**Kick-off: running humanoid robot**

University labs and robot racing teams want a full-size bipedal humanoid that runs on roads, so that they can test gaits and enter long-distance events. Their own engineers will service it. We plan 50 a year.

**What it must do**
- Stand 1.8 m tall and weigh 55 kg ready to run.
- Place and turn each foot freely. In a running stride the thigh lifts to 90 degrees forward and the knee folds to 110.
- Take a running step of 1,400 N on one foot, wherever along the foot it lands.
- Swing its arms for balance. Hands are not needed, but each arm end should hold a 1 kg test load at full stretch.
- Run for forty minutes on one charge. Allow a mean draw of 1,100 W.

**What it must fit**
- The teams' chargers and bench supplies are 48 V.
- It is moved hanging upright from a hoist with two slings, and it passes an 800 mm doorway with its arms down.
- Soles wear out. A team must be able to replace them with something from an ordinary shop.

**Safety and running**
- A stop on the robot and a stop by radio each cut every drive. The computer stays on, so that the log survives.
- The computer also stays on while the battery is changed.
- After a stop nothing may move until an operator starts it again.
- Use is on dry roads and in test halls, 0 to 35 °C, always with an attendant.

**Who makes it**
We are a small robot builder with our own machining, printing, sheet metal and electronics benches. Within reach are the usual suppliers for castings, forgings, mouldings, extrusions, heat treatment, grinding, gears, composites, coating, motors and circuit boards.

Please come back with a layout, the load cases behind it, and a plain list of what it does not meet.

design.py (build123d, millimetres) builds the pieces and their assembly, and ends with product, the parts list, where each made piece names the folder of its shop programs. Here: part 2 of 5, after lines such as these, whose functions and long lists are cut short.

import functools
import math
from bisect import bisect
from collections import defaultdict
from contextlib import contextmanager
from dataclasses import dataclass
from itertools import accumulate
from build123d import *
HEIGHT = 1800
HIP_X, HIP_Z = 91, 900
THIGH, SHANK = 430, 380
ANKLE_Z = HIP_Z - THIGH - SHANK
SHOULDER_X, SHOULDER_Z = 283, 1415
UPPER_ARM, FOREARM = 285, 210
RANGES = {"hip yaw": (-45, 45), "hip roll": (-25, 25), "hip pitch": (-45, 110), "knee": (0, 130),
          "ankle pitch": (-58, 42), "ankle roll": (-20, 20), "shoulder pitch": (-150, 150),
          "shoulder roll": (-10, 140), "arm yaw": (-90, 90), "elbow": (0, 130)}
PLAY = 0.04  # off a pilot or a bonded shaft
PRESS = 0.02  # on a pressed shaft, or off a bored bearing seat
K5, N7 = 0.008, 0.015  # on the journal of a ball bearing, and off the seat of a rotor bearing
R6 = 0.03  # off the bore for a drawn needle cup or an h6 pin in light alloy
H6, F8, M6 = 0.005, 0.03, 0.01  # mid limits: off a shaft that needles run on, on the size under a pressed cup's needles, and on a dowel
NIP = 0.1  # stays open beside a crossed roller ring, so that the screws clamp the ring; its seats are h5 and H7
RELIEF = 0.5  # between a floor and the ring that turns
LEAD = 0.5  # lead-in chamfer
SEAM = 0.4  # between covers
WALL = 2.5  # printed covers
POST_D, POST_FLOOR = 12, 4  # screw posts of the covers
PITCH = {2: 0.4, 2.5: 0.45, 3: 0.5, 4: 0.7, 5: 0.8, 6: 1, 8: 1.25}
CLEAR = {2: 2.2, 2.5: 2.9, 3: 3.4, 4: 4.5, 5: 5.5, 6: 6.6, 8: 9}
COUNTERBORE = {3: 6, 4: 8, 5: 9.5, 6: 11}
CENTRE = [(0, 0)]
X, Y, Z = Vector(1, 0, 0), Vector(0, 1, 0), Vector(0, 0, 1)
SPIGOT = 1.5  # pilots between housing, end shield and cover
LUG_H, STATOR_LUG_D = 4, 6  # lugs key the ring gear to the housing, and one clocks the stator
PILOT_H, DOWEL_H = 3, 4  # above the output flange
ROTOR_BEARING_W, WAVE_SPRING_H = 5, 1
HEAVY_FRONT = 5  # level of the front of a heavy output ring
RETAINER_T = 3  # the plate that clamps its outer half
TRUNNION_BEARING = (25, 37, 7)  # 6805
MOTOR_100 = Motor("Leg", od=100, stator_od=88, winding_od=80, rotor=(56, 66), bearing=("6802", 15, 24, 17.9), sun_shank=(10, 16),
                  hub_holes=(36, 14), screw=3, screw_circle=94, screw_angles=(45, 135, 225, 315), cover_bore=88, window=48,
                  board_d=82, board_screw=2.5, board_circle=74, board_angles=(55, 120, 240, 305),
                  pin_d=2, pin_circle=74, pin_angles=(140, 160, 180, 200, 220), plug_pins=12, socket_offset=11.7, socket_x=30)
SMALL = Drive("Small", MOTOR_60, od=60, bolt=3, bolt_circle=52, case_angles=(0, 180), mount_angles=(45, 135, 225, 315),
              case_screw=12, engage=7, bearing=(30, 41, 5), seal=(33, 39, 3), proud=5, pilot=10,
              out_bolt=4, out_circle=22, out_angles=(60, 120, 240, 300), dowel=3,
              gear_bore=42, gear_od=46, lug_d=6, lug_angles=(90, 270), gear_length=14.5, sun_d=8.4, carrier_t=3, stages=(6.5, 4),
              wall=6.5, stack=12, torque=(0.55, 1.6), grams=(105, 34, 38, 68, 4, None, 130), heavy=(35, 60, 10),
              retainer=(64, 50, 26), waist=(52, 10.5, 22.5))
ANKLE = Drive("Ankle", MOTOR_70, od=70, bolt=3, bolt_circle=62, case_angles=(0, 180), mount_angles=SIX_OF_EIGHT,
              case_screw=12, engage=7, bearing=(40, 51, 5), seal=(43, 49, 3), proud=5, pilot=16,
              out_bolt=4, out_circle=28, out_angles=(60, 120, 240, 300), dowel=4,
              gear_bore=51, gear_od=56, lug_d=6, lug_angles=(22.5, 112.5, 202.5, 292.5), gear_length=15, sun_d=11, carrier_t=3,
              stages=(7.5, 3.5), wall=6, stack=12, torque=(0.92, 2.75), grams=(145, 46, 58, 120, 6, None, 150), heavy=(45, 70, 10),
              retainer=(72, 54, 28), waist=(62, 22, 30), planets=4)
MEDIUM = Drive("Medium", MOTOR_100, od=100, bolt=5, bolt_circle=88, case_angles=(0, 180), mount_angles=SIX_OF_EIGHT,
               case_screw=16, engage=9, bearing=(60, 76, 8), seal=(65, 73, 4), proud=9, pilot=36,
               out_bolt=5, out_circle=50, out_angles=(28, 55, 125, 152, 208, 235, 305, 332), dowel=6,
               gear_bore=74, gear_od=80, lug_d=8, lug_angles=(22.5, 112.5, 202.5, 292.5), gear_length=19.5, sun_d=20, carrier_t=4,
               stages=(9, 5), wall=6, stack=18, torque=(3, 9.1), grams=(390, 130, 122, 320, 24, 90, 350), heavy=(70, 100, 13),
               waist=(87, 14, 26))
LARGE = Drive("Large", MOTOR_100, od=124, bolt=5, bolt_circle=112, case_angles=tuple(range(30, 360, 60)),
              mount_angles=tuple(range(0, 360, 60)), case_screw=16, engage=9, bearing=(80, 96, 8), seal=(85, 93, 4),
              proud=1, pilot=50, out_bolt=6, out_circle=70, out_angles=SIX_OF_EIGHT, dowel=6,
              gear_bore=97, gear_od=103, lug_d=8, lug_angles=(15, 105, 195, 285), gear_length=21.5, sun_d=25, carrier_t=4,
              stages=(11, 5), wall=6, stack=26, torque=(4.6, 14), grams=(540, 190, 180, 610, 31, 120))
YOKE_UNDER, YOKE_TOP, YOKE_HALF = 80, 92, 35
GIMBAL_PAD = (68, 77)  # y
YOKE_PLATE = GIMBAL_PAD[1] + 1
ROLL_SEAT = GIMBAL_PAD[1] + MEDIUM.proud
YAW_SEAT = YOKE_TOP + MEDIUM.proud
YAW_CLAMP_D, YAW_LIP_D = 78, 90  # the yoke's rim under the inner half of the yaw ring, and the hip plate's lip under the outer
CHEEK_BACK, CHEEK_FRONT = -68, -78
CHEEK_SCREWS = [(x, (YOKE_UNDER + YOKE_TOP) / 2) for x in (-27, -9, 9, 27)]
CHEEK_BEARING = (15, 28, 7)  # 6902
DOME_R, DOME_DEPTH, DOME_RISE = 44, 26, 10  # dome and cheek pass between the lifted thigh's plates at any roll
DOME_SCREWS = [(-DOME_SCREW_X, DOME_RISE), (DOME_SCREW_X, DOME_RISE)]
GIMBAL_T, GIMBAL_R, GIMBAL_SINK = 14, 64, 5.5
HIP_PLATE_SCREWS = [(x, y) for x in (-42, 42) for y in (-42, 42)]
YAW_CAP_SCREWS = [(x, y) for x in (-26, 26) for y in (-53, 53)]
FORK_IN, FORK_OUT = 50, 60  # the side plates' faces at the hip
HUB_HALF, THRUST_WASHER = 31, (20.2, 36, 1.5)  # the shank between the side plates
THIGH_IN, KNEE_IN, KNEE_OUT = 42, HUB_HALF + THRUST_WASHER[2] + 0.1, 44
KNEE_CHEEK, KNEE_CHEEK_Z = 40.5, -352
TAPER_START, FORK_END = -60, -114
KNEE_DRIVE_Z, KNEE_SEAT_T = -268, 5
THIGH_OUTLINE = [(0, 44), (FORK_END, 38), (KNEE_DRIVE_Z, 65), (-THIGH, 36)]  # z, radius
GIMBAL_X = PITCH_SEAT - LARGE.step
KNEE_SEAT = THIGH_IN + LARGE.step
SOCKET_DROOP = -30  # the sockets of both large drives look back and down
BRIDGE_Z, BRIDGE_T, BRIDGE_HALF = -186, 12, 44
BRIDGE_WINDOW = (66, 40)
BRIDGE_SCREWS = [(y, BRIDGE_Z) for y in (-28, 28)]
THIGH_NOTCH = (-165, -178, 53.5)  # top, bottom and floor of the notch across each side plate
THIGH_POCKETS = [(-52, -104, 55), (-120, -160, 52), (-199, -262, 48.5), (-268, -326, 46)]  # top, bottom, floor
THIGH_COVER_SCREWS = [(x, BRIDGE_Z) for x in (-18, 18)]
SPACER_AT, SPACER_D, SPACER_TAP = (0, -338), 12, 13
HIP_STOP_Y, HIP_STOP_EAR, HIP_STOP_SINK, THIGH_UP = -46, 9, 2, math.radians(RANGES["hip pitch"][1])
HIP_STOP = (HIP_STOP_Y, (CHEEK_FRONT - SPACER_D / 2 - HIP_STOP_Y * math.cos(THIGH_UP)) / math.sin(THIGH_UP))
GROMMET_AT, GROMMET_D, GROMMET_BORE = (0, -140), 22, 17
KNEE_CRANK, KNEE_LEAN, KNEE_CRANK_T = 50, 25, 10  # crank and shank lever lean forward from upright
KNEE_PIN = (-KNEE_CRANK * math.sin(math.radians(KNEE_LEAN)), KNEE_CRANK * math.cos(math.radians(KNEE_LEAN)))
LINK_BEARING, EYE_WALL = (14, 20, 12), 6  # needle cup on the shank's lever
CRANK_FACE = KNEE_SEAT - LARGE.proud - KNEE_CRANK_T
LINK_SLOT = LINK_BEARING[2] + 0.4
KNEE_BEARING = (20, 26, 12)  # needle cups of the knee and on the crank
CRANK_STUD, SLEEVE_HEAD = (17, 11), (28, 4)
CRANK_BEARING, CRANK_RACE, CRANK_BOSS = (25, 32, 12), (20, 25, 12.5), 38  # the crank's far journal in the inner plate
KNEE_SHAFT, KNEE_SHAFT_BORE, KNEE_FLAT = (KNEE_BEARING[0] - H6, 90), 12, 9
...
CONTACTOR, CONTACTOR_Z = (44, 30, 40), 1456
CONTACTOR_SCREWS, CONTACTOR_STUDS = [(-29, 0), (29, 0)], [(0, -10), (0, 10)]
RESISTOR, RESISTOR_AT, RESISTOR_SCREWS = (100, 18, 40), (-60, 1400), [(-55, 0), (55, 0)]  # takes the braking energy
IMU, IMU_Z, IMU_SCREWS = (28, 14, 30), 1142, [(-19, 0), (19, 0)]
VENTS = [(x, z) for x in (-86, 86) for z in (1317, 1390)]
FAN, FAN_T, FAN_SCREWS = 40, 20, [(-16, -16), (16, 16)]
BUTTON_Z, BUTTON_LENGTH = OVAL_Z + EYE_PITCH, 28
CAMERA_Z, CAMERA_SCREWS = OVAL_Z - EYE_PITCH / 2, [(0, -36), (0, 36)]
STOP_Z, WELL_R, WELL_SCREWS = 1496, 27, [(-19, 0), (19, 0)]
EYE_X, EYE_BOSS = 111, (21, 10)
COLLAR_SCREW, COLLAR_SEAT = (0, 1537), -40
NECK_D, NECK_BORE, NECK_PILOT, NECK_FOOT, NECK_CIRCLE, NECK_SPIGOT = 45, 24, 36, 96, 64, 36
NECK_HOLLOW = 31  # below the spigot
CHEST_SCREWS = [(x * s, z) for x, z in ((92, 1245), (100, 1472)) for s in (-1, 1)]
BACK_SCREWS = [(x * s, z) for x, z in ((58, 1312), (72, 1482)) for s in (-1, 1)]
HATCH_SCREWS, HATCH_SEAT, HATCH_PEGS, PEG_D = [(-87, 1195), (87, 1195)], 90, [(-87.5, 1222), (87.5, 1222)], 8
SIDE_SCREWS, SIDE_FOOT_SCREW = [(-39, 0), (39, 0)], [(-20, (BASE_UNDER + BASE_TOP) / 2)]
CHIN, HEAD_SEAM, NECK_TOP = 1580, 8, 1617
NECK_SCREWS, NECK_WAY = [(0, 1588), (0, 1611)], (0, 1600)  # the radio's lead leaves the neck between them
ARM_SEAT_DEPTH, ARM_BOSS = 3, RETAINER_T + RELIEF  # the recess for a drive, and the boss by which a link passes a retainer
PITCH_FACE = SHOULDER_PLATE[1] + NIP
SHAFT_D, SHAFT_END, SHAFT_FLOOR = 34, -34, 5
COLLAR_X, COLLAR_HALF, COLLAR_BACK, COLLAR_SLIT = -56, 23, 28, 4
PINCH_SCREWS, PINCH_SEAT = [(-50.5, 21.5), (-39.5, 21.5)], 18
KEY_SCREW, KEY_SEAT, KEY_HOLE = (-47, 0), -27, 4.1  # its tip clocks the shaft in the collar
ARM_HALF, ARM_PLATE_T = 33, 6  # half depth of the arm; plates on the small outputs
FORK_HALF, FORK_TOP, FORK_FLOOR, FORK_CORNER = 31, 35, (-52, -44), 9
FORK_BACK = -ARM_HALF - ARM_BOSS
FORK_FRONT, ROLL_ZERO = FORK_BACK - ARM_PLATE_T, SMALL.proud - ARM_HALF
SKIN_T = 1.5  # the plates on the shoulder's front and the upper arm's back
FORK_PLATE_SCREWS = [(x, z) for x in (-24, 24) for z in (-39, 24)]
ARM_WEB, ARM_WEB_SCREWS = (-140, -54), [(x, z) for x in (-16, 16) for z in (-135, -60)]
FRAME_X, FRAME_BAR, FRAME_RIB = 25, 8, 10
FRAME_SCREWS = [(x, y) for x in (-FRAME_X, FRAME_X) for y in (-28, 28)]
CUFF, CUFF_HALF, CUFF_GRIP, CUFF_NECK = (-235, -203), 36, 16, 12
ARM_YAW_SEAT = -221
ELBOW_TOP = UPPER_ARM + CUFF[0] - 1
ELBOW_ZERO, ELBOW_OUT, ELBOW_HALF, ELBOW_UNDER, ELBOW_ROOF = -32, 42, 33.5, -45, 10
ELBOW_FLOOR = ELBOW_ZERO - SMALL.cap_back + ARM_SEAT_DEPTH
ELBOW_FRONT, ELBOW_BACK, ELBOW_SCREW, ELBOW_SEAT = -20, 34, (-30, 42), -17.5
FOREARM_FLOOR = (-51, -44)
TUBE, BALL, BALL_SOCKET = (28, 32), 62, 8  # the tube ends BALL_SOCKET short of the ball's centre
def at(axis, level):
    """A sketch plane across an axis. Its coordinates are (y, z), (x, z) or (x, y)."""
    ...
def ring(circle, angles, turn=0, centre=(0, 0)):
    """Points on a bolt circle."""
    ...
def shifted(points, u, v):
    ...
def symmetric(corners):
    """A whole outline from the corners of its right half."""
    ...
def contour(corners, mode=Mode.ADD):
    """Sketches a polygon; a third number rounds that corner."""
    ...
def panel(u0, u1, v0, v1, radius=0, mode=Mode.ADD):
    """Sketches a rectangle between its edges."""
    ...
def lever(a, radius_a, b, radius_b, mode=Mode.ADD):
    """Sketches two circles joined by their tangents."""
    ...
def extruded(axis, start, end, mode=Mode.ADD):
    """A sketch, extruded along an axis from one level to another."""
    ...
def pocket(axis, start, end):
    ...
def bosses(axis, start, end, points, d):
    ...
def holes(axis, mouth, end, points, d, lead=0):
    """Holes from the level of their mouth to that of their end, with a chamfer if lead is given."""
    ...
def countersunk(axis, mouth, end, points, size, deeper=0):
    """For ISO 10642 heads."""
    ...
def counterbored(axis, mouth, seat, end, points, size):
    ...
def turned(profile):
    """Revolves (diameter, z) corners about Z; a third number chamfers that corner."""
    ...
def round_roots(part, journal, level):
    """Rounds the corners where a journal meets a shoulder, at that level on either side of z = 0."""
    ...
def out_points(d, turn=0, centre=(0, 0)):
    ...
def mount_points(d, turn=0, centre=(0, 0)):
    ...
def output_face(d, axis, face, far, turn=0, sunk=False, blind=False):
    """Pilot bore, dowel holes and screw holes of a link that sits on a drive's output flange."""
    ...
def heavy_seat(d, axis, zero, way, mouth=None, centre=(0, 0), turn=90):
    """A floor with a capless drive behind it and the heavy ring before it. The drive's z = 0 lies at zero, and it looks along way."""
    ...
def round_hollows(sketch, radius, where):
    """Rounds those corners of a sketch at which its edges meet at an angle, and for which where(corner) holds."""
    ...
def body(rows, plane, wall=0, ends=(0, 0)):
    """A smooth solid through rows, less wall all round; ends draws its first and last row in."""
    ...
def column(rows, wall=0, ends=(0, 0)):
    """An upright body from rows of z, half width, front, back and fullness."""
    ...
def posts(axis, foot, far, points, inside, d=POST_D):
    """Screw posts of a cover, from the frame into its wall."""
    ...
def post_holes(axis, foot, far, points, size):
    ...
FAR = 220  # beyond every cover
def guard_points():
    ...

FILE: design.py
def thigh_outline(sketch, grow=0):
    for (z0, r0), (z1, r1) in zip(THIGH_OUTLINE, THIGH_OUTLINE[1:]):
        lever((0, z0), r0 + grow, (0, z1), r1 + grow)
    lever(HIP_STOP, HIP_STOP_EAR + grow, symmetric([HIP_STOP])[1], HIP_STOP_EAR + grow)
    round_hollows(sketch, 5.5 - grow, lambda corner: abs(corner.Y - HIP_STOP[1]) < HIP_STOP_EAR + 1)


def thigh_cover(way, z0, z1):
    """What the thigh's skin has in front of (way = -1) or behind its side plates."""
    half, rise = THIGH_PANEL
    raised = [(z, half, front - rise, 0, 7) for z, _, front, _, _ in THIGH_COVER_ROWS]
    bevel = Plane((0, *THIGH_BEVEL[:2]), z_dir=Y.rotate(Axis.X, -THIGH_BEVEL[2]))
    with BuildPart() as part:
        add(column(THIGH_COVER_ROWS) + column(raised).split(bevel) - column(THIGH_COVER_ROWS, WALL, (-1, -1))
            - column(raised, WALL, (-1, -1)).split(bevel.offset(WALL)))
        with extruded("x", -FAR, FAR, Mode.INTERSECT):
            panel(way * 20, way * FAR, z0, z1)
        with pocket("x", -FAR, FAR) as sketch:
            thigh_outline(sketch, SEAM)
        posts("y", way * BRIDGE_HALF, way * FAR, THIGH_COVER_SCREWS, column(raised if way < 0 else THIGH_COVER_ROWS, WALL / 2))
        post_holes("y", way * BRIDGE_HALF, way * FAR, THIGH_COVER_SCREWS, 3)
    return part.part


def make_thigh_front_cover():
    return thigh_cover(-1, -THIGH, HIP_STOP[1] - HIP_STOP_EAR)


def make_thigh_back_cover():
    return thigh_cover(1, *THIGH_BACK_COVER)


def shank_cover(keep, screw, end=-SHANK, slots=()):
    with BuildPart() as part:
        add(column(SHANK_COVER_ROWS) - column(SHANK_COVER_ROWS, SHANK_COVER_T, (-0.5, -0.5)))
        split(bisect_by=at("y", SHANK_SEAM), keep=keep)
        with pocket("x", -FAR, FAR):
            panel(-FAR, FAR, end, end - FAR)
            for z, _ in ANKLE_DRIVES.values():
                panel(SHANK_FRONT - SEAM, SHANK_BACK + SEAM, z - FLANK_WINDOW / 2, z + FLANK_WINDOW / 2, 2)
        for way in (-1, 1):
            bosses("x", way * SHANK_HALF, way * (SHANK_HALF + 4), [screw], POST_D)
            counterbored("x", way * FAR, way * (SHANK_HALF + 3), 0, [screw], 3)
        for place in slots:
            with pocket("y", -FAR, 0), Locations(place):
                SlotOverall(*SHIN_SLOT, rotation=90)
    return part.part


def make_shin_cover():
    return shank_cover(Keep.TOP, SHIN_SCREW, SHIN_END, SHIN_SLOTS)


def make_calf_cover():
    return shank_cover(Keep.BOTTOM, CALF_SCREW)


ALONG_SHOE = Plane((0, 0, -ANKLE_Z), x_dir=-Y, z_dir=Z)


def last(wall, floor):
    """The shoe's upper less a wall, above a floor."""
    return body(UPPER_ROWS, ALONG_SHOE, wall, (wall, wall)).split(at("z", floor))


def make_foot_filler():
    """A hollow last round the foot plate. The laces pull on its instep; with them open, the shoe slips off its low heel"""
    with BuildPart() as part:
        add(last(UPPER_T, FOOT_UNDER) - last(UPPER_T + 2, FOOT_TOP + 2))
        with pocket("z", FOOT_UNDER, FOOT_TOP):
            contour(symmetric(FOOT_OUTLINE))
            offset(amount=0.2)
        with pocket("z", FOOT_TOP, 20):
            contour(symmetric(SHOE_OPENING))
        with pocket("x", -FAR, FAR):
            contour([(SHOE_OPENING[0][1] - 4, 20), (*LAST_HEEL, 20), (FAR, LAST_HEEL[1]), (FAR, 20)])
            panel(-FAR, UPPER_T + TOE_ROOM - UPPER_ROWS[-1][0], -FAR, FAR)
    return part.part


def make_shoe():
    with BuildPart() as part:
        add(body(SOLE_ROWS, ALONG_SHOE) + body(UPPER_ROWS, ALONG_SHOE))
        with pocket("z", FOOT_TOP, 20):
            for way in (-1, 1):
                panel(way * TONGUE_HALF, way * (TONGUE_HALF + 1.5), THROAT, 0)
        bosses("x", -20, 20, [(-y, z - ANKLE_Z) for y, z in LACES], LACE_D)
        for y, half, top in ((-54, TONGUE_HALF - 0.5, 13), (65, 13, 4)):  # tongue and heel tab
            with extruded("y", y, y + 5):
                panel(-half, half, -20, top, 9)
        with pocket("z", FOOT_TOP, 20):
            contour(symmetric(SHOE_OPENING))
        add(last(UPPER_T, FOOT_UNDER), mode=Mode.SUBTRACT)
    return part.part


# ================================================================ Pelvis and torso frame
def waist_points():
    return ring(WAIST_CIRCLE, range(0, 360, 45), 22.5)


def neck_points():
    return ring(NECK_CIRCLE, range(45, 360, 90))


def shoulder_screws():
    return [(side * sum(SHOULDER_PLATE) / 2, SHOULDER_Z + z) for side in (-1, 1) for z in SHOULDER_SCREW_Z]


def make_pelvis():
    hips = [(-HIP_X, 0), (HIP_X, 0)]
    with BuildPart() as part:
        with extruded("z", PELVIS_UNDER, PELVIS_TOP):
            RectangleRounded(2 * PELVIS_HALF, 2 * PELVIS_DEPTH, 14)
        holes("z", PELVIS_UNDER, PELVIS_TOP, hips, MEDIUM.od, LEAD)
        with pocket("z", PELVIS_TOP, PELVIS_UNDER + PELVIS_FLOOR):
            for side in (-1, 1):
                corners = [(side * (PELVIS_HALF - 2.5), PELVIS_DEPTH - 6, 10), (side * 18, PELVIS_DEPTH - 6, 9), (side * 40.5, 14, 30)]
                contour([*corners, *((x, -y, radius) for x, y, radius in reversed(corners))])
        with pocket("z", PELVIS_UNDER, PELVIS_TOP - 20):
            RectangleRounded(70, 96, 12)
        holes("z", PELVIS_TOP, PELVIS_UNDER, CENTRE, WAIST_PILOT - 4)
        holes("z", PELVIS_TOP, PELVIS_TOP - 4, CENTRE, WAIST_PILOT, LEAD)
        holes("z", PELVIS_TOP, PELVIS_TOP - 16, waist_points(), 6)
        for side in (-1, 1):
            holes("z", PELVIS_UNDER, PELVIS_TOP, shifted(HIP_PLATE_SCREWS, side * HIP_X, 0), CLEAR[6])
            holes("y", -PELVIS_DEPTH, -PELVIS_DEPTH + 8.5, shifted(BOX_SCREWS, side * BOX_X, BOX_Z), 4)
    return part.part


def make_pelvis_bumper():
    with BuildPart() as part:
        with extruded("z", 0, BUMPER[2]):
            RectangleRounded(*BUMPER[:2], 4)
    return part.part


def make_waist_post():
    high, pilot = BASE_UNDER - PELVIS_TOP, WAIST_PILOT - PLAY
    with BuildPart() as part:
        turned([(48, -PILOT_H), (pilot, -PILOT_H, LEAD), (pilot, 0), (WAIST_D, 0, LEAD), (WAIST_D, high, LEAD),
                (pilot, high), (pilot, high + PILOT_H, LEAD), (48, high + PILOT_H)])
        holes("z", high, 0, waist_points(), 7.5)
    return part.part


def edge_holes(points, size, depth):
    """Tapped holes in both edges that meet the frame plates."""
    for way in (-1, 1):
        holes("y", way * FRAME_Y, way * (FRAME_Y - depth), points, size)


def make_base_plate():
    with BuildPart() as part:
        with extruded("z", BASE_UNDER, BASE_TOP):
            Rectangle(2 * BASE_HALF, 2 * FRAME_Y)
            for side in (-1, 1):
                panel(side * 46, side * 82, -21, 21, 9, Mode.SUBTRACT)
        holes("z", BASE_UNDER, BASE_TOP, CENTRE, WAIST_PILOT, LEAD)
        counterbored("z", BASE_TOP, BASE_UNDER + 3.5, BASE_UNDER, waist_points(), 6)
        holes("z", BASE_TOP, BASE_UNDER, TRAY_SCREWS, 4)
        edge_holes(BASE_SCREWS, 5, 12)
        for way in (-1, 1):
            holes("x", way * BASE_HALF, way * (BASE_HALF - 11), SIDE_FOOT_SCREW, 4)
    return part.part


def make_deck_plate():
    with BuildPart() as part:
        with extruded("z", DECK_UNDER, DECK_TOP):
            RectangleRounded(2 * DECK_HALF, 2 * FRAME_Y, 20)
            contour(symmetric([(30, -FRAME_OUT), (24, -FRAME_Y + 4, 8), (12, -FRAME_Y + 4, 3), (12, -26, 6)]), Mode.SUBTRACT)  # room for the stop button and its screws
            for side in (-1, 1):
                panel(side * 51, side * 98, -34, 34, 10, Mode.SUBTRACT)
        holes("z", DECK_TOP, DECK_UNDER, CENTRE, NECK_PILOT, LEAD)
        holes("z", DECK_TOP, DECK_UNDER, neck_points(), CLEAR[5])
        bosses("z", DECK_TOP, DECK_TOP + EYE_BOSS[1], [(-EYE_X, 0), (EYE_X, 0)], EYE_BOSS[0])
        holes("z", DECK_TOP + EYE_BOSS[1], DECK_UNDER, [(-EYE_X, 0), (EYE_X, 0)], 8)
        edge_holes(DECK_SCREWS, 5, 12)
    return part.part


def make_shoulder_plate():
    """About the shoulder's pitch axis"""
    inner, outer = SHOULDER_PLATE
    with BuildPart() as part:
        with extruded("x", inner, outer):
            Rectangle(2 * FRAME_Y, 2 * SHOULDER_PLATE_HALF)
        heavy_seat(SMALL, "x", PITCH_FACE - SMALL.proud, 1, inner)
        holes("x", outer, inner, SIDE_SCREWS + SMALL.retainer_screws, 4)
        edge_holes([((inner + outer) / 2, z) for z in SHOULDER_SCREW_Z], 5, 12)
    return part.part


def frame_blank():
    """Front and rear frame lie flat: their y is the robot's height."""
    with extruded("z", 0, FRAME_T):
        contour(symmetric(FRAME_OUTLINE))
    holes("z", 0, FRAME_T, BASE_SCREWS + DECK_SCREWS + RAILS + shoulder_screws(), CLEAR[5])


def make_front_frame():
    with BuildPart() as part:
        frame_blank()
        with pocket("z", 0, FRAME_T):
            panel(-12, 12, STOP_Z - 13, HEIGHT, 6)
            panel(-11, 11, CAMERA_Z - 14, CAMERA_Z + 14, 5)
            panel(-38, 38, COMPUTER_Z - 34, COMPUTER_Z + 34, 10)
            for side in (-1, 1):
                panel(side * 22, side * 72, 1175, 1262, 12)
                panel(side * 24, side * 58, 1282, 1352, 10)
        holes("z", 0, FRAME_T, VENTS, FAN - 4)
        holes("z", 0, FRAME_T, [(0, BUTTON_Z)], 16)
        holes("z", 0, FRAME_T, CHEST_SCREWS + shifted(COMPUTER_SCREWS, 0, COMPUTER_Z), CLEAR[4])
        holes("z", 0, FRAME_T, [p for vent in VENTS for p in shifted(FAN_SCREWS, *vent)], 3)
        holes("z", 0, FRAME_T, shifted(WELL_SCREWS, 0, STOP_Z) + shifted(IMU_SCREWS, 0, IMU_Z) + shifted(CAMERA_SCREWS, 0, CAMERA_Z), 3)
    return part.part


def make_rear_frame():
    with BuildPart() as part:
        frame_blank()
        with pocket("z", 0, FRAME_T):
            panel(-BATTERY[0] / 2 - 4, BATTERY[0] / 2 + 4, BASE_TOP, BATTERY_Z + BATTERY[2] + 1, 3)
            panel(-50, 50, 1290, 1334, 8)
            panel(8, 100, 1384, 1412, 10)  # beside it the plate is whole, as the brake resistor's heat sink
            for side in (-1, 1):
                panel(side * 46, side * 98, 1344, 1374, 10)
                panel(side * 42, side * 116, 1422, 1458, 10)
        holes("z", 0, FRAME_T, CHEST_SCREWS, 9)  # a driver's way to the chest shell's screws
        holes("z", 0, FRAME_T, BACK_SCREWS + HATCH_SCREWS + [BATTERY_SCREW] + shifted(CONTACTOR_SCREWS, 0, CONTACTOR_Z), 4)
        holes("z", 0, FRAME_T, shifted(POWER_BOARD_SCREWS, 0, POWER_BOARD_Z) + shifted(RESISTOR_SCREWS, *RESISTOR_AT), 3)
        holes("z", 0, FRAME_T, HATCH_PEGS, PEG_D)
    return part.part


def make_battery_tray():
    half = BATTERY[0] / 2 + SEAM
    with BuildPart() as part:
        with extruded("y", -FRAME_Y + 1, BATTERY[1] - FRAME_Y - 5):
            contour([(half + TRAY_T, 0, 2 * TRAY_T), (half + TRAY_T, TRAY_H), (half, TRAY_H), (half, TRAY_T, TRAY_T),
                     (-half, TRAY_T, TRAY_T), (-half, TRAY_H), (-half - TRAY_T, TRAY_H), (-half - TRAY_T, 0, 2 * TRAY_T)])
        holes("z", 0, TRAY_T, TRAY_SCREWS, CLEAR[4])
    return part.part


def make_battery_rail():
    return tie_bar(RAIL_D, FRAME_Y)


def make_neck_post():
    with BuildPart() as part:
        turned([(NECK_HOLLOW, DECK_TOP - PILOT_H, LEAD), (NECK_PILOT - PLAY, DECK_TOP - PILOT_H, LEAD), (NECK_PILOT - PLAY, DECK_TOP),
                (78, DECK_TOP, LEAD), (78, DECK_TOP + 10, LEAD), (NECK_D, DECK_TOP + 10), (NECK_D, CHIN, LEAD),
                (NECK_SPIGOT, CHIN), (NECK_SPIGOT, NECK_TOP, LEAD), (NECK_BORE, NECK_TOP, 1), (NECK_BORE, CHIN - 3), (NECK_HOLLOW, CHIN - 7)])
        holes("z", DECK_TOP, DECK_TOP + 10, neck_points(), 5)
        holes("y", NECK_SPIGOT, 0, NECK_SCREWS, 5)
        holes("y", NECK_SPIGOT, -NECK_SPIGOT, [NECK_WAY], 11)
        holes("y", -NECK_D, 0, [COLLAR_SCREW], 4)
    return part.part


# ================================================================ Hip
def hip_plate_outline():
    RectangleRounded(2 * (PELVIS_HALF - HIP_X), 2 * PELVIS_DEPTH, 14)


def ring_cap(part, d, zero, top, outline):
    """A plate that carries a capless drive upright, and presses the heavy ring into the cup below it."""
    shoulder = zero - d.heavy_back
    with extruded("z", shoulder + SPIGOT, top):
        outline()
    bosses("z", shoulder, top, CENTRE, d.heavy[1] - PLAY)
    chamfer(part.faces().sort_by(Axis.Z)[0].edges(), 0.3)
    heavy_seat(d, "z", zero, -1, top if top > zero - d.cap_back else None)


def cup_top(d, zero):
    return zero - d.heavy_back + SPIGOT - NIP


def make_yaw_cap():
    top = YAW_SEAT - MEDIUM.cap_back
    with BuildPart() as part:
        ring_cap(part, MEDIUM, YAW_SEAT, top, hip_plate_outline)
        holes("z", top, YAW_SEAT, HIP_PLATE_SCREWS, CLEAR[6])
        countersunk("z", top, YAW_SEAT, YAW_CAP_SCREWS, 4)
    return part.part


def make_hip_plate():
    """The cup of the yaw ring; four screws hold it, and so the whole leg, under the pelvis"""
    top = cup_top(MEDIUM, YAW_SEAT)
    with BuildPart() as part:
        with extruded("z", YOKE_TOP + 1, top):
            hip_plate_outline()
        holes("z", top, YAW_SEAT - HEAVY_FRONT, CENTRE, MEDIUM.heavy[1], LEAD)
        holes("z", top, YOKE_TOP, CENTRE, YAW_LIP_D)
        holes("z", top, YOKE_TOP, HIP_PLATE_SCREWS, 6)
        holes("z", top, YOKE_TOP, YAW_CAP_SCREWS, 4)
    return part.part


def make_hip_yoke():
    back, radius = ROLL_SEAT + 3, MEDIUM.od / 2 + 2.5
    with BuildPart() as part:
        with extruded("x", -radius, radius):
            contour([(CHEEK_BACK, YOKE_TOP), (CHEEK_BACK, YOKE_UNDER), (YOKE_PLATE, YOKE_UNDER, 20), (YOKE_PLATE, -radius),
                     (back, -radius), (back, YOKE_TOP, 14)])
        with extruded("y", CHEEK_BACK, back, Mode.INTERSECT) as sketch:
            Circle(radius - 0.5)
            panel(-YOKE_HALF, YOKE_HALF, 0, YOKE_TOP)
            fillet(sketch.vertices().filter_by_position(Axis.Y, 20, 60), 15)
        with extruded("z", YOKE_UNDER, YOKE_TOP) as sketch:
            Circle(YAW_CLAMP_D / 2)
            Rectangle(2 * YOKE_HALF, YAW_LIP_D)
            round_hollows(sketch, 15, lambda corner: abs(corner.Y) < YOKE_HALF)
        bosses("z", YOKE_TOP, YAW_SEAT - HEAVY_FRONT, CENTRE, YAW_CLAMP_D)
        holes("z", YAW_SEAT - HEAVY_FRONT, YOKE_TOP, CENTRE, MEDIUM.heavy[0] + 0.5)
        output_face(MEDIUM, "z", YOKE_TOP, YOKE_UNDER)
        holes("y", back, ROLL_SEAT, CENTRE, MEDIUM.od, LEAD)
        holes("y", ROLL_SEAT, YOKE_PLATE, CENTRE, MEDIUM.seal[0] + 3)
        holes("y", ROLL_SEAT, YOKE_PLATE, mount_points(MEDIUM), CLEAR[MEDIUM.bolt])
        holes("y", CHEEK_BACK, CHEEK_BACK + 15, CHEEK_SCREWS, 5)
    return part.part


def make_hip_cheek():
    with BuildPart() as part:
        with extruded("y", CHEEK_FRONT, CHEEK_BACK) as sketch:
            with Locations((0, DOME_RISE)):
                Circle(DOME_R)
            panel(-YOKE_HALF, YOKE_HALF, DOME_RISE, YOKE_TOP)
            fillet(sketch.vertices().filter_by_position(Axis.Y, 30, 70), 15)
        with extruded("y", CHEEK_BACK, CHEEK_BACK + 2):  # a ledge locates it under the yoke
            panel(-YOKE_HALF, YOKE_HALF, YOKE_UNDER - 5, YOKE_UNDER)
        holes("y", CHEEK_BACK, CHEEK_BACK - CHEEK_BEARING[2], CENTRE, CHEEK_BEARING[1] - PRESS, LEAD)
        holes("y", CHEEK_BACK, CHEEK_FRONT, CENTRE, CHEEK_BEARING[1] - 3)
        counterbored("y", CHEEK_FRONT, CHEEK_FRONT + 5, CHEEK_BACK, CHEEK_SCREWS, 5)
        holes("y", CHEEK_BACK, CHEEK_FRONT, DOME_SCREWS, CLEAR[3])
    return part.part

def make_hip_gimbal():
    """A ring round the pitch drive, with a pad for the roll drive and a trunnion in front"""
    outer, pad_r, nose = GIMBAL_X + GIMBAL_T, 33, -LARGE.od / 2 - 2.5
    with BuildPart() as part:
        with extruded("x", GIMBAL_X, outer) as sketch:
            Circle(GIMBAL_R)
            contour([(nose - 2, 12), (-55, 32.5), (-55, -32.5), (nose - 2, -12)])
            contour([(40, 49.5), (GIMBAL_PAD[0], pad_r + 0.5), (GIMBAL_PAD[0], -pad_r - 0.5), (40, -49.5)])
        with extruded("y", nose - 2, nose):
            Rectangle(2 * outer, 24)
        bosses("y", *GIMBAL_PAD, CENTRE, 2 * pad_r)
        bosses("y", nose, CHEEK_BACK, CENTRE, CHEEK_BEARING[0] + 2.5)
        bosses("y", CHEEK_BACK, CHEEK_BACK - CHEEK_BEARING[2], CENTRE, CHEEK_BEARING[0] + K5)
        chamfer(part.faces().sort_by(Axis.Y)[0].edges(), LEAD)
        holes("x", GIMBAL_X, outer, CENTRE, MOTOR_100.od, LEAD)
        counterbored("x", outer, outer - GIMBAL_SINK, GIMBAL_X, mount_points(LARGE, SOCKET_DROOP), LARGE.bolt)
        holes("x", outer, GIMBAL_X, guard_points(), 3)
        holes("y", GIMBAL_PAD[1], GIMBAL_PAD[1] - PILOT_H - 0.5, CENTRE, MEDIUM.pilot, LEAD)
        holes("y", GIMBAL_PAD[1], GIMBAL_PAD[0], ring(MEDIUM.out_circle, (0, 180)), MEDIUM.dowel, 0.3)
        holes("y", *GIMBAL_PAD, out_points(MEDIUM), CLEAR[MEDIUM.out_bolt])
    return part.part


# ================================================================ Thigh and knee
def thigh_half(z):
    (z0, r0), (z1, r1) = next(pair for pair in zip(THIGH_OUTLINE, THIGH_OUTLINE[1:]) if z >= pair[1][0])
    return r0 + (r1 - r0) * (z - z0) / (z1 - z0)


def thigh_plate(pockets):
    """What both side plates share. Each lies on the +X side, and serves either leg."""
    tip = -THIGH - THIGH_OUTLINE[-1][1]
    with extruded("x", KNEE_CHEEK, FORK_OUT) as sketch:
        thigh_outline(sketch)
    with pocket("y", -FAR, FAR):
        contour([(FORK_OUT, TAPER_START), (KNEE_OUT, tip - 1), (FORK_OUT + 1, tip - 1), (FORK_OUT + 1, TAPER_START)])
        panel(0, THIGH_IN, KNEE_CHEEK_Z, FAR)
        panel(THIGH_NOTCH[2], FAR, *THIGH_NOTCH[:2])
        panel(0, FORK_IN, FORK_END, FAR)
        panel(0, BRIDGE_HALF, BRIDGE_Z - BRIDGE_T / 2 - 0.05, BRIDGE_Z + BRIDGE_T / 2 + 0.05)
    with extruded("x", KNEE_IN, KNEE_CHEEK), Locations((0, -THIGH)):
        Circle(THIGH_OUTLINE[-1][1])
        for middle in (0, 180):
            SlotArc(Edge.make_circle(KNEE_STOP_R, Plane.XY, middle - KNEE_SWING / 2, middle + KNEE_SWING / 2), KNEE_SLOT, mode=Mode.SUBTRACT)
    for top, bottom, floor in pockets:
        with pocket("x", THIGH_IN, floor) as sketch:
            contour(symmetric([(thigh_half(z) - 7, z, 9) for z in (bottom, top)]))
            if bottom < KNEE_DRIVE_Z + CRANK_BEARING[1]:
                with Locations((0, KNEE_DRIVE_Z)):
                    Circle(CRANK_BEARING[1] / 2 + EYE_WALL, mode=Mode.SUBTRACT)
                round_hollows(sketch, 9, lambda corner: True)
    holes("x", KNEE_IN, FORK_OUT, [(0, -THIGH)], KNEE_BEARING[1] - R6, LEAD)
    counterbored("x", FORK_OUT, BRIDGE_HALF + 5, THIGH_IN, BRIDGE_SCREWS, 5)
    counterbored("x", FORK_OUT, THIGH_IN + 3, THIGH_IN, [SPACER_AT], 5)
    counterbored("x", FORK_OUT, FORK_IN + HIP_STOP_SINK + 3, FORK_IN, symmetric([HIP_STOP]), 5)
    holes("x", FORK_IN, FORK_IN + HIP_STOP_SINK, symmetric([HIP_STOP]), SPACER_D)


def make_outer_thigh_plate():
    drive = (0, KNEE_DRIVE_Z)
    with BuildPart() as part:
        thigh_plate(THIGH_POCKETS[:2])
        holes("x", FORK_IN, FORK_IN + TRUNNION_BEARING[2], CENTRE, TRUNNION_BEARING[1] - PRESS, LEAD)
        holes("x", FORK_IN, FORK_OUT, CENTRE, TRUNNION_BEARING[1] - 4)
        holes("x", THIGH_IN, FORK_OUT, [drive], MOTOR_100.od, LEAD)
        holes("x", FORK_OUT, THIGH_IN + KNEE_SEAT_T, [drive], LARGE.od - 1)
        holes("x", FORK_OUT, THIGH_IN, mount_points(LARGE, SOCKET_DROOP, drive), CLEAR[LARGE.bolt])
        holes("x", THIGH_IN, FORK_OUT, [GROMMET_AT], GROMMET_D)
    return part.part


def make_inner_thigh_plate():
    with BuildPart() as part:
        thigh_plate(THIGH_POCKETS)
        output_face(LARGE, "x", FORK_IN, FORK_OUT, sunk=True)
        bosses("x", CRANK_BOSS + SEAM, THIGH_IN, [(0, KNEE_DRIVE_Z)], CRANK_BEARING[1] + 2 * EYE_WALL)
        holes("x", CRANK_BOSS + SEAM, FORK_OUT, [(0, KNEE_DRIVE_Z)], CRANK_BEARING[1] - R6, LEAD)
    return part.part


def make_thigh_bridge():
    with BuildPart() as part:
        with extruded("z", BRIDGE_Z - BRIDGE_T / 2, BRIDGE_Z + BRIDGE_T / 2):
            Rectangle(2 * BRIDGE_HALF, 2 * BRIDGE_HALF)
            RectangleRounded(*BRIDGE_WINDOW, 10, mode=Mode.SUBTRACT)
        for way in (-1, 1):
            holes("x", way * BRIDGE_HALF, way * (BRIDGE_HALF - 15), BRIDGE_SCREWS, 5)
            holes("y", way * BRIDGE_HALF, way * (BRIDGE_HALF - 9), THIGH_COVER_SCREWS, 3)
    return part.part


def tie_bar(d, half):
    """Bright bar with M5 in both ends."""
    with BuildPart() as part:
        turned([(0, -half), (d, -half, LEAD), (d, half, LEAD), (0, half)])
        for way in (-1, 1):
            holes("z", way * half, way * (half - SPACER_TAP), CENTRE, 5)
    return part.part


def make_thigh_spacer():
    return tie_bar(SPACER_D, THIGH_IN)


def make_hip_stop_bar():
    return tie_bar(SPACER_D, FORK_IN + HIP_STOP_SINK)


def make_knee_crank():
    """Its stud is one with it. A pedestal, which the link just passes, carries its far journal to the inner plate."""
    top, shoulder = KNEE_CRANK_T + CRANK_STUD[1], KNEE_SEAT - LARGE.proud + CRANK_BOSS
    with BuildPart() as part:
        with extruded("z", 0, KNEE_CRANK_T):
            lever((0, 0), 44, (KNEE_CRANK, 0), 17)
        bosses("z", KNEE_CRANK_T, top, [(KNEE_CRANK, 0)], CRANK_STUD[0] - PLAY / 2)
        chamfer(part.faces().sort_by(Axis.Z)[-1].edges(), LEAD)
        with extruded("z", KNEE_CRANK_T, shoulder):
            lever((0, 0), 11.2, (-13, 0), 16.5)
        bosses("z", shoulder, shoulder + CRANK_RACE[2], CENTRE, CRANK_RACE[0] - PLAY)  # milled, so its ring sits in retaining compound
        chamfer(part.faces().sort_by(Axis.Z)[-1].edges(), LEAD)
        holes("z", top, top - 14, [(KNEE_CRANK, 0)], 5)
        output_face(LARGE, "z", 0, KNEE_CRANK_T, sunk=True, blind=True)
    return part.part


def make_crank_sleeve():
    """The hard race on the crank's stud; its head keeps the link on."""
    journal, bore, top = KNEE_BEARING[0], CRANK_STUD[0], LINK_SLOT + SLEEVE_HEAD[1]
    with BuildPart() as part:
        turned([(bore, 0, 0.3), (journal, 0, 0.3), (journal, LINK_SLOT), (SLEEVE_HEAD[0], LINK_SLOT), (SLEEVE_HEAD[0], top, LEAD),
                (0, top), (0, LINK_SLOT - LEAD), (bore, LINK_SLOT - LEAD, LEAD)])
        round_roots(part, journal, LINK_SLOT)
        countersunk("z", top, 0, CENTRE, 5)
    return part.part


def make_knee_link():
    length, thick = THIGH + KNEE_DRIVE_Z, LINK_BEARING[2]
    eyes = {(0, 0): KNEE_BEARING[1], (length, 0): LINK_BEARING[1]}
    with BuildPart() as part:
        with extruded("z", 0, thick) as sketch:
            panel(0, length, -9, 9)
            for centre, bore in eyes.items():
                with Locations(centre):
                    Circle(bore / 2 + EYE_WALL)
            fillet([v for v in sketch.vertices() if abs(v.Y) > 1], 20)
        for centre, bore in eyes.items():
            holes("z", thick, 0, [centre], bore - R6, LEAD)
    return part.part


def flatted_pin(d, length, flat, bore=0):
    """A ground raceway at each end, and a flat for a set screw in the middle."""
    with BuildPart() as part:
        turned([(bore, -length / 2), (d, -length / 2, LEAD), (d, length / 2, LEAD), (bore, length / 2)])
        with pocket("x", flat, d):
            Rectangle(d, 10 if bore else 6)
    return part.part


def make_knee_shaft():
    """A set screw on its flat holds it in the shank"""
    return flatted_pin(*KNEE_SHAFT, KNEE_FLAT, KNEE_SHAFT_BORE)


# ================================================================ Shank, ankle and foot
def knee_stop_point():
    return ring(2 * KNEE_STOP_R, [-RANGES["knee"][1] / 2])[0]


@functools.cache
def make_left_shank():
    bulge = [(SHANK_HALF, -BULGE_RUN, 20), (SHANK_BULGE, -BULGE_FLAT, 40), (SHANK_BULGE, BULGE_FLAT, 40), (SHANK_HALF, BULGE_RUN, 20)]
    flank = [(x, z + rise, radius) for z, _ in reversed(ANKLE_DRIVES.values()) for x, rise, radius in bulge]
    with BuildPart() as part:
        with extruded("x", -FAR, FAR):
            lever((0, 0), 18, KNEE_PIN, 13)
            contour([(-27, 26), (-19.5, -2, 60), (SHANK_FRONT, -40, 60), (SHANK_FRONT, -234, 200), (-11, -345, 200), (-11, -SHANK),
                     (11, -SHANK), (SHANK_BACK, -224), (SHANK_BACK, -48, 25), (23, -28, 12), (18, 0)])
            with Locations((0, -SHANK)):
                Circle(11)
        with extruded("y", -FAR, FAR, Mode.INTERSECT):
            contour(symmetric([(ANKLE_HALF, -SHANK - 20), (ANKLE_HALF, -355, 200), *flank, (SHANK_HALF, FAR)]))
        with pocket("y", -FAR, FAR):
            panel(-ANKLE_GAP, ANKLE_GAP, -SHANK - 30, -SHANK + 28, 7)
            panel(CRANK_FACE - LINK_SLOT, CRANK_FACE, -16, FAR, 5.5)
            panel(-18, 18, -50, -28, 8.5)
        for way in (-1, 1):
            with pocket("x", way * HUB_HALF, way * SHANK_BULGE):
                panel(-FAR, FAR, -54, FAR)
        with pocket("x", CRANK_FACE + 10, SHANK_HALF):
            panel(-FAR, FAR, 20, FAR)
        for z, _ in ANKLE_DRIVES.values():
            heavy_seat(ANKLE, "y", ANKLE_SEAT, -1, SHANK_BACK, (0, z))
            holes("y", SHANK_FRONT, SHANK_FRONT + 12, shifted(ANKLE.retainer_screws, 0, z), 4)
        with pocket("y", SHANK_BACK, -7):
            contour(symmetric([(17, -340, 8), (27, -228, 8)]))
            panel(-22, 22, -147, -129, 8)
        with pocket("y", SHANK_BACK, -14):
            panel(-21, 21, -276, -230, 10.5)
        holes("x", -HUB_HALF, HUB_HALF, CENTRE, KNEE_BEARING[0], LEAD)
        holes("y", FAR, 0, CENTRE, 6)
        holes("y", -FAR, KNEE_PIN[0], [LEVER_SCREW], 4)
        holes("x", -HUB_HALF, HUB_HALF, [KNEE_PIN], LINK_BEARING[0] - R6, LEAD)
        holes("x", -ANKLE_HALF, ANKLE_HALF, [(0, -SHANK)], ANKLE_BEARING[1] - R6, LEAD)
        for way in (-1, 1):
            holes("x", way * SHANK_HALF, way * (SHANK_HALF - 8), [SHIN_SCREW, CALF_SCREW], 3)
        holes("x", -HUB_HALF, HUB_HALF, [knee_stop_point()], KNEE_STOP[0] - PRESS, LEAD)
    return part.part


def make_right_shank():
    with BuildPart() as part:
        add(make_left_shank())
        mirror(about=Plane.YZ, mode=Mode.REPLACE)
    return part.part


def retainer(d, lugs=()):
    """Clamps the outer half of a heavy ring; a crank meets its lugs."""
    side, bore, screw = d.retainer
    with BuildPart() as part:
        with extruded("z", 0, RETAINER_T):
            RectangleRounded(side, side, side / 2 - screw)
        for way in lugs:
            with extruded("z", RETAINER_T, ARM_PLATE_T), Locations(Rot(Z=way * CRANK_SWING)):
                panel(22.5, 29, way * CRANK_HALF, way * (CRANK_HALF + 6), 0.5)
        holes("z", 0, RETAINER_T, CENTRE, bore)
        holes("z", 0, RELIEF, CENTRE, d.lip_d)
        countersunk("z", RETAINER_T, 0, d.retainer_screws, 4)
    return part.part


def make_ankle_retainer():
    return retainer(ANKLE, lugs=(-1, 1))


def crank_levels():
    """Above the crank's seat: the middle of its fork, and its front."""
    middle = ANKLE_SEAT - ANKLE.proud - ROD_Y
    return middle, middle + BALL_W / 2 + CLEVIS_CHEEK


def rod_screw_hole(axis, mouth, point):
    """Reamed for the shoulder in both cheeks of a fork, and tapped beyond."""
    (d, long), (size, more) = ROD_SCREW, ROD_SCREW_THREAD
    for bore, depth, lead in ((d, long + 1, 0.3), (d - 0.2, long + 1.6, 0), (size, long + more + 4, 0)):
        holes(axis, mouth, mouth - math.copysign(depth, mouth), [point], bore, lead)


@functools.cache
def make_ankle_crank():
    """Its fork is open toward -Y, where the rod hangs"""
    (middle, top), under, tip = crank_levels(), RETAINER_T + RELIEF, ANKLE_CRANK + 7
    with BuildPart() as part:
        bosses("z", 0, under, CENTRE, ANKLE.clamp_d)
        with extruded("z", under, ARM_PLATE_T) as sketch:
            Circle(ANKLE.clamp_d / 2)
            contour([(0, -CRANK_HALF), (tip - 4, -CRANK_HALF, 2), (tip, -7), (tip, 7), (tip - 4, CRANK_HALF, 2), (0, CRANK_HALF)])
            round_hollows(sketch, 3.5, lambda corner: corner.X < ANKLE.clamp_d / 2)
        with extruded("z", ARM_PLATE_T, top):
            contour([(17, -7, 2), (tip, -7, 6.9), (tip, 7), (tip - 4, CRANK_HALF, 2), (19, CRANK_HALF, 2), (17, 12, 2)])
        with pocket("z", middle - CLEVIS_GAP / 2, middle + CLEVIS_GAP / 2):
            panel(0, FAR, -FAR, CLEVIS_DEPTH)
        output_face(ANKLE, "z", 0, ARM_PLATE_T, sunk=True)
        rod_screw_hole("z", top, (ANKLE_CRANK, 0))
    return part.part


def make_mirrored_ankle_crank():
    with BuildPart() as part:
        add(make_ankle_crank())
        mirror(about=Plane.XZ, mode=Mode.REPLACE)
    return part.part


def crank_ball(which, angle):
    """Centre of the upper ball in the left shank, with the crank so many degrees above level."""
    z, way = ANKLE_DRIVES[which]
    return Vector(way * ANKLE_CRANK * math.cos(math.radians(angle)), ROD_Y, z + ANKLE_CRANK * math.sin(math.radians(angle)))


def foot_ball(which):
    return Vector(ANKLE_DRIVES[which][1] * ROD_BALL[0], *ROD_BALL[1:])


def rod_centres(which):
    return (crank_ball(which, CRANK_RISE) - foot_ball(which) + Z * SHANK).length


def ankle_rod(which):
    """M6 at both ends."""
    length, d = round(rod_centres(which)) - 2 * ROD_INSET, ROD_BODY[which]
    with BuildPart() as part:
        turned([(0, 0), (6, 0, 0.7), (6, ROD_THREAD), (d, ROD_THREAD + 1), (d, length - ROD_THREAD - 1),
                (6, length - ROD_THREAD), (6, length, 0.7), (0, length)])
    return part.part


def make_upper_ankle_rod():
    return ankle_rod("upper")


def make_lower_ankle_rod():
    return ankle_rod("lower")


def make_ankle_cross():
    """The roll journals lie along Z and the pitch pin along X. A set screw through the rear journal holds the pin"""
    journal, end = ANKLE_BEARING[0] - H6, POST_IN + ANKLE_BEARING[2]
    with BuildPart() as part:
        turned([(0, -end), (journal, -end, LEAD), (journal, -CROSS_HALF), (24, -CROSS_HALF, 1.5), (24, CROSS_HALF, 1.5),
                (journal, CROSS_HALF), (journal, end, LEAD), (0, end)])
        round_roots(part, journal, CROSS_HALF)
        with extruded("z", -end, end, Mode.INTERSECT):
            Rectangle(2 * CROSS_SIDE, 40)
        holes("x", -CROSS_SIDE, CROSS_SIDE, CENTRE, ANKLE_BEARING[0], LEAD)
        holes("z", -end, 0, CENTRE, 4)
    return part.part


def make_ankle_pin():
    return flatted_pin(ANKLE_BEARING[0] - H6, 2 * ANKLE_HALF, ANKLE_FLAT)


def foot_post(way, end):
    """Pillow block of the roll axis, before (way = -1) or behind the cross. Its neck passes the shank's fork."""
    with extruded("y", way * POST_IN, end) as sketch:
        contour(symmetric([(20, FOOT_TOP), (20, FOOT_TOP + 16, 8), (7, -24, 12), (7, 0)]))
        Circle(10)
        round_hollows(sketch, 7, lambda corner: corner.Y > -10)
    holes("z", FOOT_TOP, FOOT_TOP + 14, [(x, way * POST_Y) for x in (-POST_SCREW_X, POST_SCREW_X)], 5)


def make_heel_post():
    with BuildPart() as part:
        foot_post(1, POST_IN + POST_T)
        holes("y", POST_IN, POST_IN + POST_T, CENTRE, ANKLE_BEARING[1] - R6, LEAD)
    return part.part


def make_toe_post():
    """Its cross beam has a fork for each rod end. The floor of its bore stands clear of cup and journal, so that the washer takes the thrust."""
    x, y, z = ROD_BALL
    half, floor = x + BALL_W / 2 + CLEVIS_CHEEK, z - CLEVIS_DEPTH
    with BuildPart() as part:
        with extruded("y", y - TOE_BEAM_HALF, y + TOE_BEAM_HALF):
            contour(symmetric([(20, FOOT_TOP), (20, -22, 7), (half, floor - 4, 3), (half, z + TOE_BEAM_HALF)]))
            for way in (-1, 1):
                panel(way * x - CLEVIS_GAP / 2, way * x + CLEVIS_GAP / 2, floor, FAR, mode=Mode.SUBTRACT)
        foot_post(-1, y)
        holes("y", -POST_IN, -POST_IN - ANKLE_BEARING[2] - RELIEF, CENTRE, ANKLE_BEARING[1] - R6, LEAD)
        for way in (-1, 1):
            rod_screw_hole("x", way * half, (y, z))
    return part.part


def foot_screws():
    return [(x, y) for x in (-POST_SCREW_X, POST_SCREW_X) for y in (-POST_Y, POST_Y)]


def make_foot_plate():
    with BuildPart() as part:
        with extruded("z", FOOT_UNDER, FOOT_TOP):
            contour(symmetric(FOOT_OUTLINE))
        countersunk("z", FOOT_UNDER, FOOT_TOP, foot_screws(), 5)
    return part.part


# ================================================================ Arm
def make_shoulder_retainer():
    """Both shoulder axes and the elbow have one"""
    return retainer(SMALL)


def make_shoulder_shaft():
    """A cup on the pitch drive's hub; a driver reaches its screws through the bore."""
    length = SHOULDER_X + SHAFT_END - PITCH_FACE
    with BuildPart() as part:
        turned([(0, 0), (SMALL.clamp_d, 0, 0.3), (SMALL.clamp_d, SHAFT_FLOOR), (SHAFT_D - PLAY, SHAFT_FLOOR + 4), (SHAFT_D - PLAY, length, LEAD),
                (30, length), (30, SHAFT_FLOOR), (0, SHAFT_FLOOR)])
        output_face(SMALL, "z", 0, SHAFT_FLOOR)
        holes("y", -SHAFT_D, SHAFT_D, [(0, SHOULDER_X + KEY_SCREW[0] - PITCH_FACE)], KEY_HOLE)
    return part.part


def make_shoulder_bracket():
    """Two screws draw its slit collar shut on the shaft."""
    front, back, half = ROLL_ZERO - HEAVY_FRONT + NIP, ROLL_ZERO - SMALL.cap_back + ARM_SEAT_DEPTH, SMALL.od / 2 + 3
    with BuildPart() as part:
        with extruded("y", front, back):
            upper = [(half, half, 9), (-half + 2, half, 6), (SHAFT_END - 4, COLLAR_HALF, 8.5), (COLLAR_X, COLLAR_HALF)]
            contour([*upper, *((x, -z, *radius) for x, z, *radius in reversed(upper))])
        with extruded("y", front, COLLAR_BACK):
            panel(COLLAR_X, SHAFT_END, -COLLAR_HALF, COLLAR_HALF)
        heavy_seat(SMALL, "y", ROLL_ZERO, -1, back, turn=0)
        holes("y", front, front + 12, SMALL.retainer_screws, 4)
        holes("x", COLLAR_X, SHAFT_END, CENTRE, SHAFT_D, LEAD)
        with pocket("y", 0, COLLAR_BACK):
            panel(COLLAR_X, SHAFT_END, -COLLAR_SLIT / 2, COLLAR_SLIT / 2)
        counterbored("z", COLLAR_HALF, PINCH_SEAT, 0, PINCH_SCREWS, 5)
        holes("z", -COLLAR_HALF, 0, PINCH_SCREWS, 5)
        holes("y", front, 0, [KEY_SCREW], 4)
        holes("y", front, KEY_SEAT, [KEY_SCREW], COUNTERBORE[4])
    return part.part


def fork_outline(bottom):
    contour(symmetric([(FORK_HALF, bottom), (FORK_HALF, FORK_TOP - FORK_CORNER, 4), (FORK_HALF - FORK_CORNER, FORK_TOP, 4)]))


def make_shoulder_fork():
    front = FORK_FRONT
    with BuildPart() as part:
        with extruded("x", -FORK_HALF, FORK_HALF):
            contour([(front, FORK_TOP), (front, FORK_FLOOR[0], 3), (ARM_HALF, FORK_FLOOR[0]), (ARM_HALF, FORK_FLOOR[1]),
                     (FORK_BACK, FORK_FLOOR[1]), (FORK_BACK, FORK_TOP)])
        with extruded("y", front, ARM_HALF, Mode.INTERSECT):
            fork_outline(FORK_FLOOR[0])
        bosses("y", FORK_BACK, -ARM_HALF, CENTRE, SMALL.clamp_d)
        output_face(SMALL, "y", -ARM_HALF, front, sunk=True)
        holes("z", *FORK_FLOOR, FRAME_SCREWS, CLEAR[4])
        holes("y", front, FORK_BACK, FORK_PLATE_SCREWS, 3)
    return part.part


def make_shoulder_cover():
    """A plain plate over the fork's screws. It lies flat: its y is the arm's height."""
    with BuildPart() as part:
        with extruded("z", 0, SKIN_T):
            fork_outline(FORK_FLOOR[0] + 3)
        holes("z", 0, SKIN_T, FORK_PLATE_SCREWS, CLEAR[3])
    return part.part


def make_upper_arm_web():
    """Closes the back of the upper arm and stiffens it against twist. It lies flat too."""
    with BuildPart() as part:
        with extruded("z", 0, SKIN_T):
            panel(-FRAME_X, FRAME_X, *ARM_WEB, 3)
        holes("z", 0, SKIN_T, ARM_WEB_SCREWS, CLEAR[3])
    return part.part


def make_upper_arm_frame():
    """Two of them flank the yaw drive."""
    top, under, arch = FORK_FLOOR[0], CUFF[1], ARM_YAW_SEAT - SMALL.back + 5
    with BuildPart() as part:
        with extruded("x", -FRAME_BAR / 2 - FRAME_RIB, FRAME_BAR / 2):
            panel(-ARM_HALF, ARM_HALF, under, top)
            panel(-23, 23, under - 20, arch, 8, Mode.SUBTRACT)
            panel(-28, 28, arch + 12, top - 14, 12, Mode.SUBTRACT)
        with pocket("x", -FRAME_BAR / 2 - FRAME_RIB, -FRAME_BAR / 2):
            panel(-ARM_HALF, ARM_HALF, under, arch + 3)
        ends = [(0, y) for _, y in FRAME_SCREWS[:2]]
        holes("z", top, top - 12, ends, 4)
        holes("z", under, under + 12, ends, 4)
        for way in (-1, 1):
            holes("y", way * ARM_HALF, way * (ARM_HALF - 7), shifted(ARM_WEB_SCREWS[2:], -FRAME_X, 0), 3)
    return part.part


def cuff_outline():
    RectangleRounded(2 * CUFF_HALF, 2 * ARM_HALF, 5)


def make_cuff_cap():
    with BuildPart() as part:
        ring_cap(part, SMALL, ARM_YAW_SEAT, CUFF[1], cuff_outline)
        holes("z", *CUFF, FRAME_SCREWS, CLEAR[4])
    return part.part


def make_arm_cuff():
    """The cup of the yaw ring. It is round below, so that the folded forearm passes it at any yaw"""
    top = cup_top(SMALL, ARM_YAW_SEAT)
    with BuildPart() as part:
        with extruded("z", CUFF[0] + CUFF_NECK, top):
            cuff_outline()
        bosses("z", CUFF[0], top, CENTRE, 2 * ARM_HALF - 1)
        holes("z", top, ARM_YAW_SEAT - HEAVY_FRONT, CENTRE, SMALL.heavy[1], LEAD)
        holes("z", top, CUFF[0], CENTRE, SMALL.lip_d)
        counterbored("z", CUFF[0], CUFF[1] - CUFF_GRIP, top, FRAME_SCREWS, 4)
    return part.part


@functools.cache
def make_left_elbow_block():
    inner, outer, face = ELBOW_ZERO - HEAVY_FRONT + NIP, ELBOW_OUT, UPPER_ARM + ARM_YAW_SEAT - SMALL.proud
    room = SMALL.od / 2 + 1
    with BuildPart() as part:
        with extruded("x", inner, outer):
            contour([(ELBOW_BACK, ELBOW_TOP, 4), (ELBOW_FRONT, ELBOW_TOP), (ELBOW_FRONT, 35, 8.5), (-ELBOW_HALF, 29, 5), (-ELBOW_HALF, -ELBOW_HALF, 10),
                     (22, -ELBOW_HALF, 8.5), (22, ELBOW_UNDER, 2), (ELBOW_BACK, ELBOW_UNDER, 4)])
        with pocket("x", ELBOW_FLOOR, outer):
            contour([(room, ELBOW_TOP - ELBOW_ROOF, 8.5), (-17, ELBOW_TOP - ELBOW_ROOF, 8.5), (-17, 28.5), (-room, 26, 8.5), (-room, -room, 8.5), (room, -room, 8.5)])
        heavy_seat(SMALL, "x", ELBOW_ZERO, -1, turn=0)
        holes("x", ELBOW_FLOOR, ELBOW_FLOOR - ARM_SEAT_DEPTH, CENTRE, SMALL.od)
        holes("x", inner, inner + 12, SMALL.retainer_screws, 4)
        with pocket("x", outer - 18, outer):  # the plugs' way
            panel(0, FAR, -13, 13)
        holes("z", ELBOW_UNDER, 0, CENTRE, 30)  # a driver's way to the screws of the yaw flange
        bosses("z", ELBOW_TOP, face, CENTRE, SMALL.clamp_d - 2.5)
        output_face(SMALL, "z", face, ELBOW_TOP - ELBOW_ROOF - 2, turn=90)
        holes("y", ELBOW_FRONT, ELBOW_FRONT + 11, [ELBOW_SCREW], 4)
        holes("y", -FAR, ELBOW_SEAT, [ELBOW_SCREW], COUNTERBORE[4])
    return part.part


def make_right_elbow_block():
    with BuildPart() as part:
        add(make_left_elbow_block())
        mirror(about=Plane.YZ, mode=Mode.REPLACE)
    return part.part


def make_forearm_bracket():
    boss = ELBOW_ZERO - SMALL.proud
    face, half = boss - ARM_BOSS, SMALL.clamp_d / 2 + 1
    with BuildPart() as part:
        with extruded("x", face - ARM_PLATE_T, face) as sketch:
            Circle(half)
            panel(-18, 18, FOREARM_FLOOR[0], 0)
            round_hollows(sketch, 20, lambda corner: corner.Y > -half)
        bosses("x", face, boss, CENTRE, SMALL.clamp_d)
        with extruded("z", *FOREARM_FLOOR):
            Circle(18)
            panel(face, 0, -18, 18)
        bosses("z", FOREARM_FLOOR[0], FOREARM_FLOOR[0] - 24, CENTRE, TUBE[0] - 0.1)
        chamfer(part.faces().sort_by(Axis.Z)[0].edges(), LEAD)
        holes("z", FOREARM_FLOOR[0] - 24, FOREARM_FLOOR[1], CENTRE, 20)
        output_face(SMALL, "x", boss, face - ARM_PLATE_T, sunk=True)
    return part.part


def make_ball_end():
    with BuildPart() as part:
        Sphere(BALL / 2)
        holes("z", BALL / 2, BALL_SOCKET, CENTRE, TUBE[1] + 0.1)
        Cone(10, 13, 2 * BALL_SOCKET + 8, align=(Align.CENTER, Align.CENTER, Align.CENTER), mode=Mode.SUBTRACT)
    return part.part


# ================================================================ Drive units: made pieces
def case_points(d):
    return ring(d.bolt_circle, d.case_angles)


def cover_points(m):
    return ring(m.screw_circle, m.screw_angles)


def board_points(m):
    return ring(m.board_circle, m.board_angles)


def pin_points(m):
    return ring(m.pin_circle, m.pin_angles)


def stator_lug(m):
    return [(m.stator_od / 2 - 1, 0)]


def housing(d):
    """Takes the ring gear from the front and the motor from behind. A large drive is held by its step, the others by their front."""
    m, tapped = d.motor, d.engage + 3.5 * PITCH[d.bolt]
    seat, step = m.bearing[2] - N7, [(d.od - PLAY, d.step, LEAD), (m.od - PLAY, d.step)] if d.od > m.od else []
    with BuildPart() as part:
        turned([(seat - 2.5, d.gear_back), (d.gear_od, d.gear_back), (d.gear_od, d.cap_back, 0.3), (d.od - PLAY, d.cap_back, 0.3),
                *step, (m.od - PLAY, d.housing_back, 0.3), (m.stator_od, d.housing_back, 0.3), (m.stator_od, d.stack_front),
                (m.winding_od + 1, d.stack_front), (m.winding_od + 1, d.wall_back), (seat, d.wall_back, 0.3),
                (seat, d.wall_back + ROTOR_BEARING_W), (seat - 2.5, d.wall_back + ROTOR_BEARING_W)])
        if d.waist:
            with pocket("z", d.cap_back - d.waist[1], d.cap_back - d.waist[2]):
                Circle(d.od)
                Circle(d.waist[0] / 2, mode=Mode.SUBTRACT)
        holes("z", d.cap_back, d.cap_back - LUG_H, ring(d.gear_od, d.lug_angles), d.lug_d)
        holes("z", d.housing_back, d.stack_back + LUG_H + RELIEF, stator_lug(m), STATOR_LUG_D)
        holes("z", d.cap_back, d.cap_back - tapped, case_points(d), d.bolt)
        holes("z", *((d.step, d.step + tapped) if step else (d.cap_back, d.cap_back - tapped)), mount_points(d), d.bolt)
        holes("z", d.housing_back, d.housing_back + 7, cover_points(m), m.screw)
    return part.part


def cap(d):
    seat, back = d.bearing[1], d.cap_back + NIP
    with BuildPart() as part:
        turned([(d.seal[1], 0, 0.3), (d.od - PLAY, 0, LEAD), (d.od - PLAY, back, 0.3), (seat, back, 0.3),
                (seat, -d.seal[2]), (d.seal[1], -d.seal[2])])
        if d.od == d.motor.od:
            holes("z", 0, back, mount_points(d), CLEAR[d.bolt])
        counterbored("z", 0, case_seat(d), back, case_points(d), d.bolt)
    return part.part


def case_seat(d):
    return d.cap_back - d.engage + d.case_screw
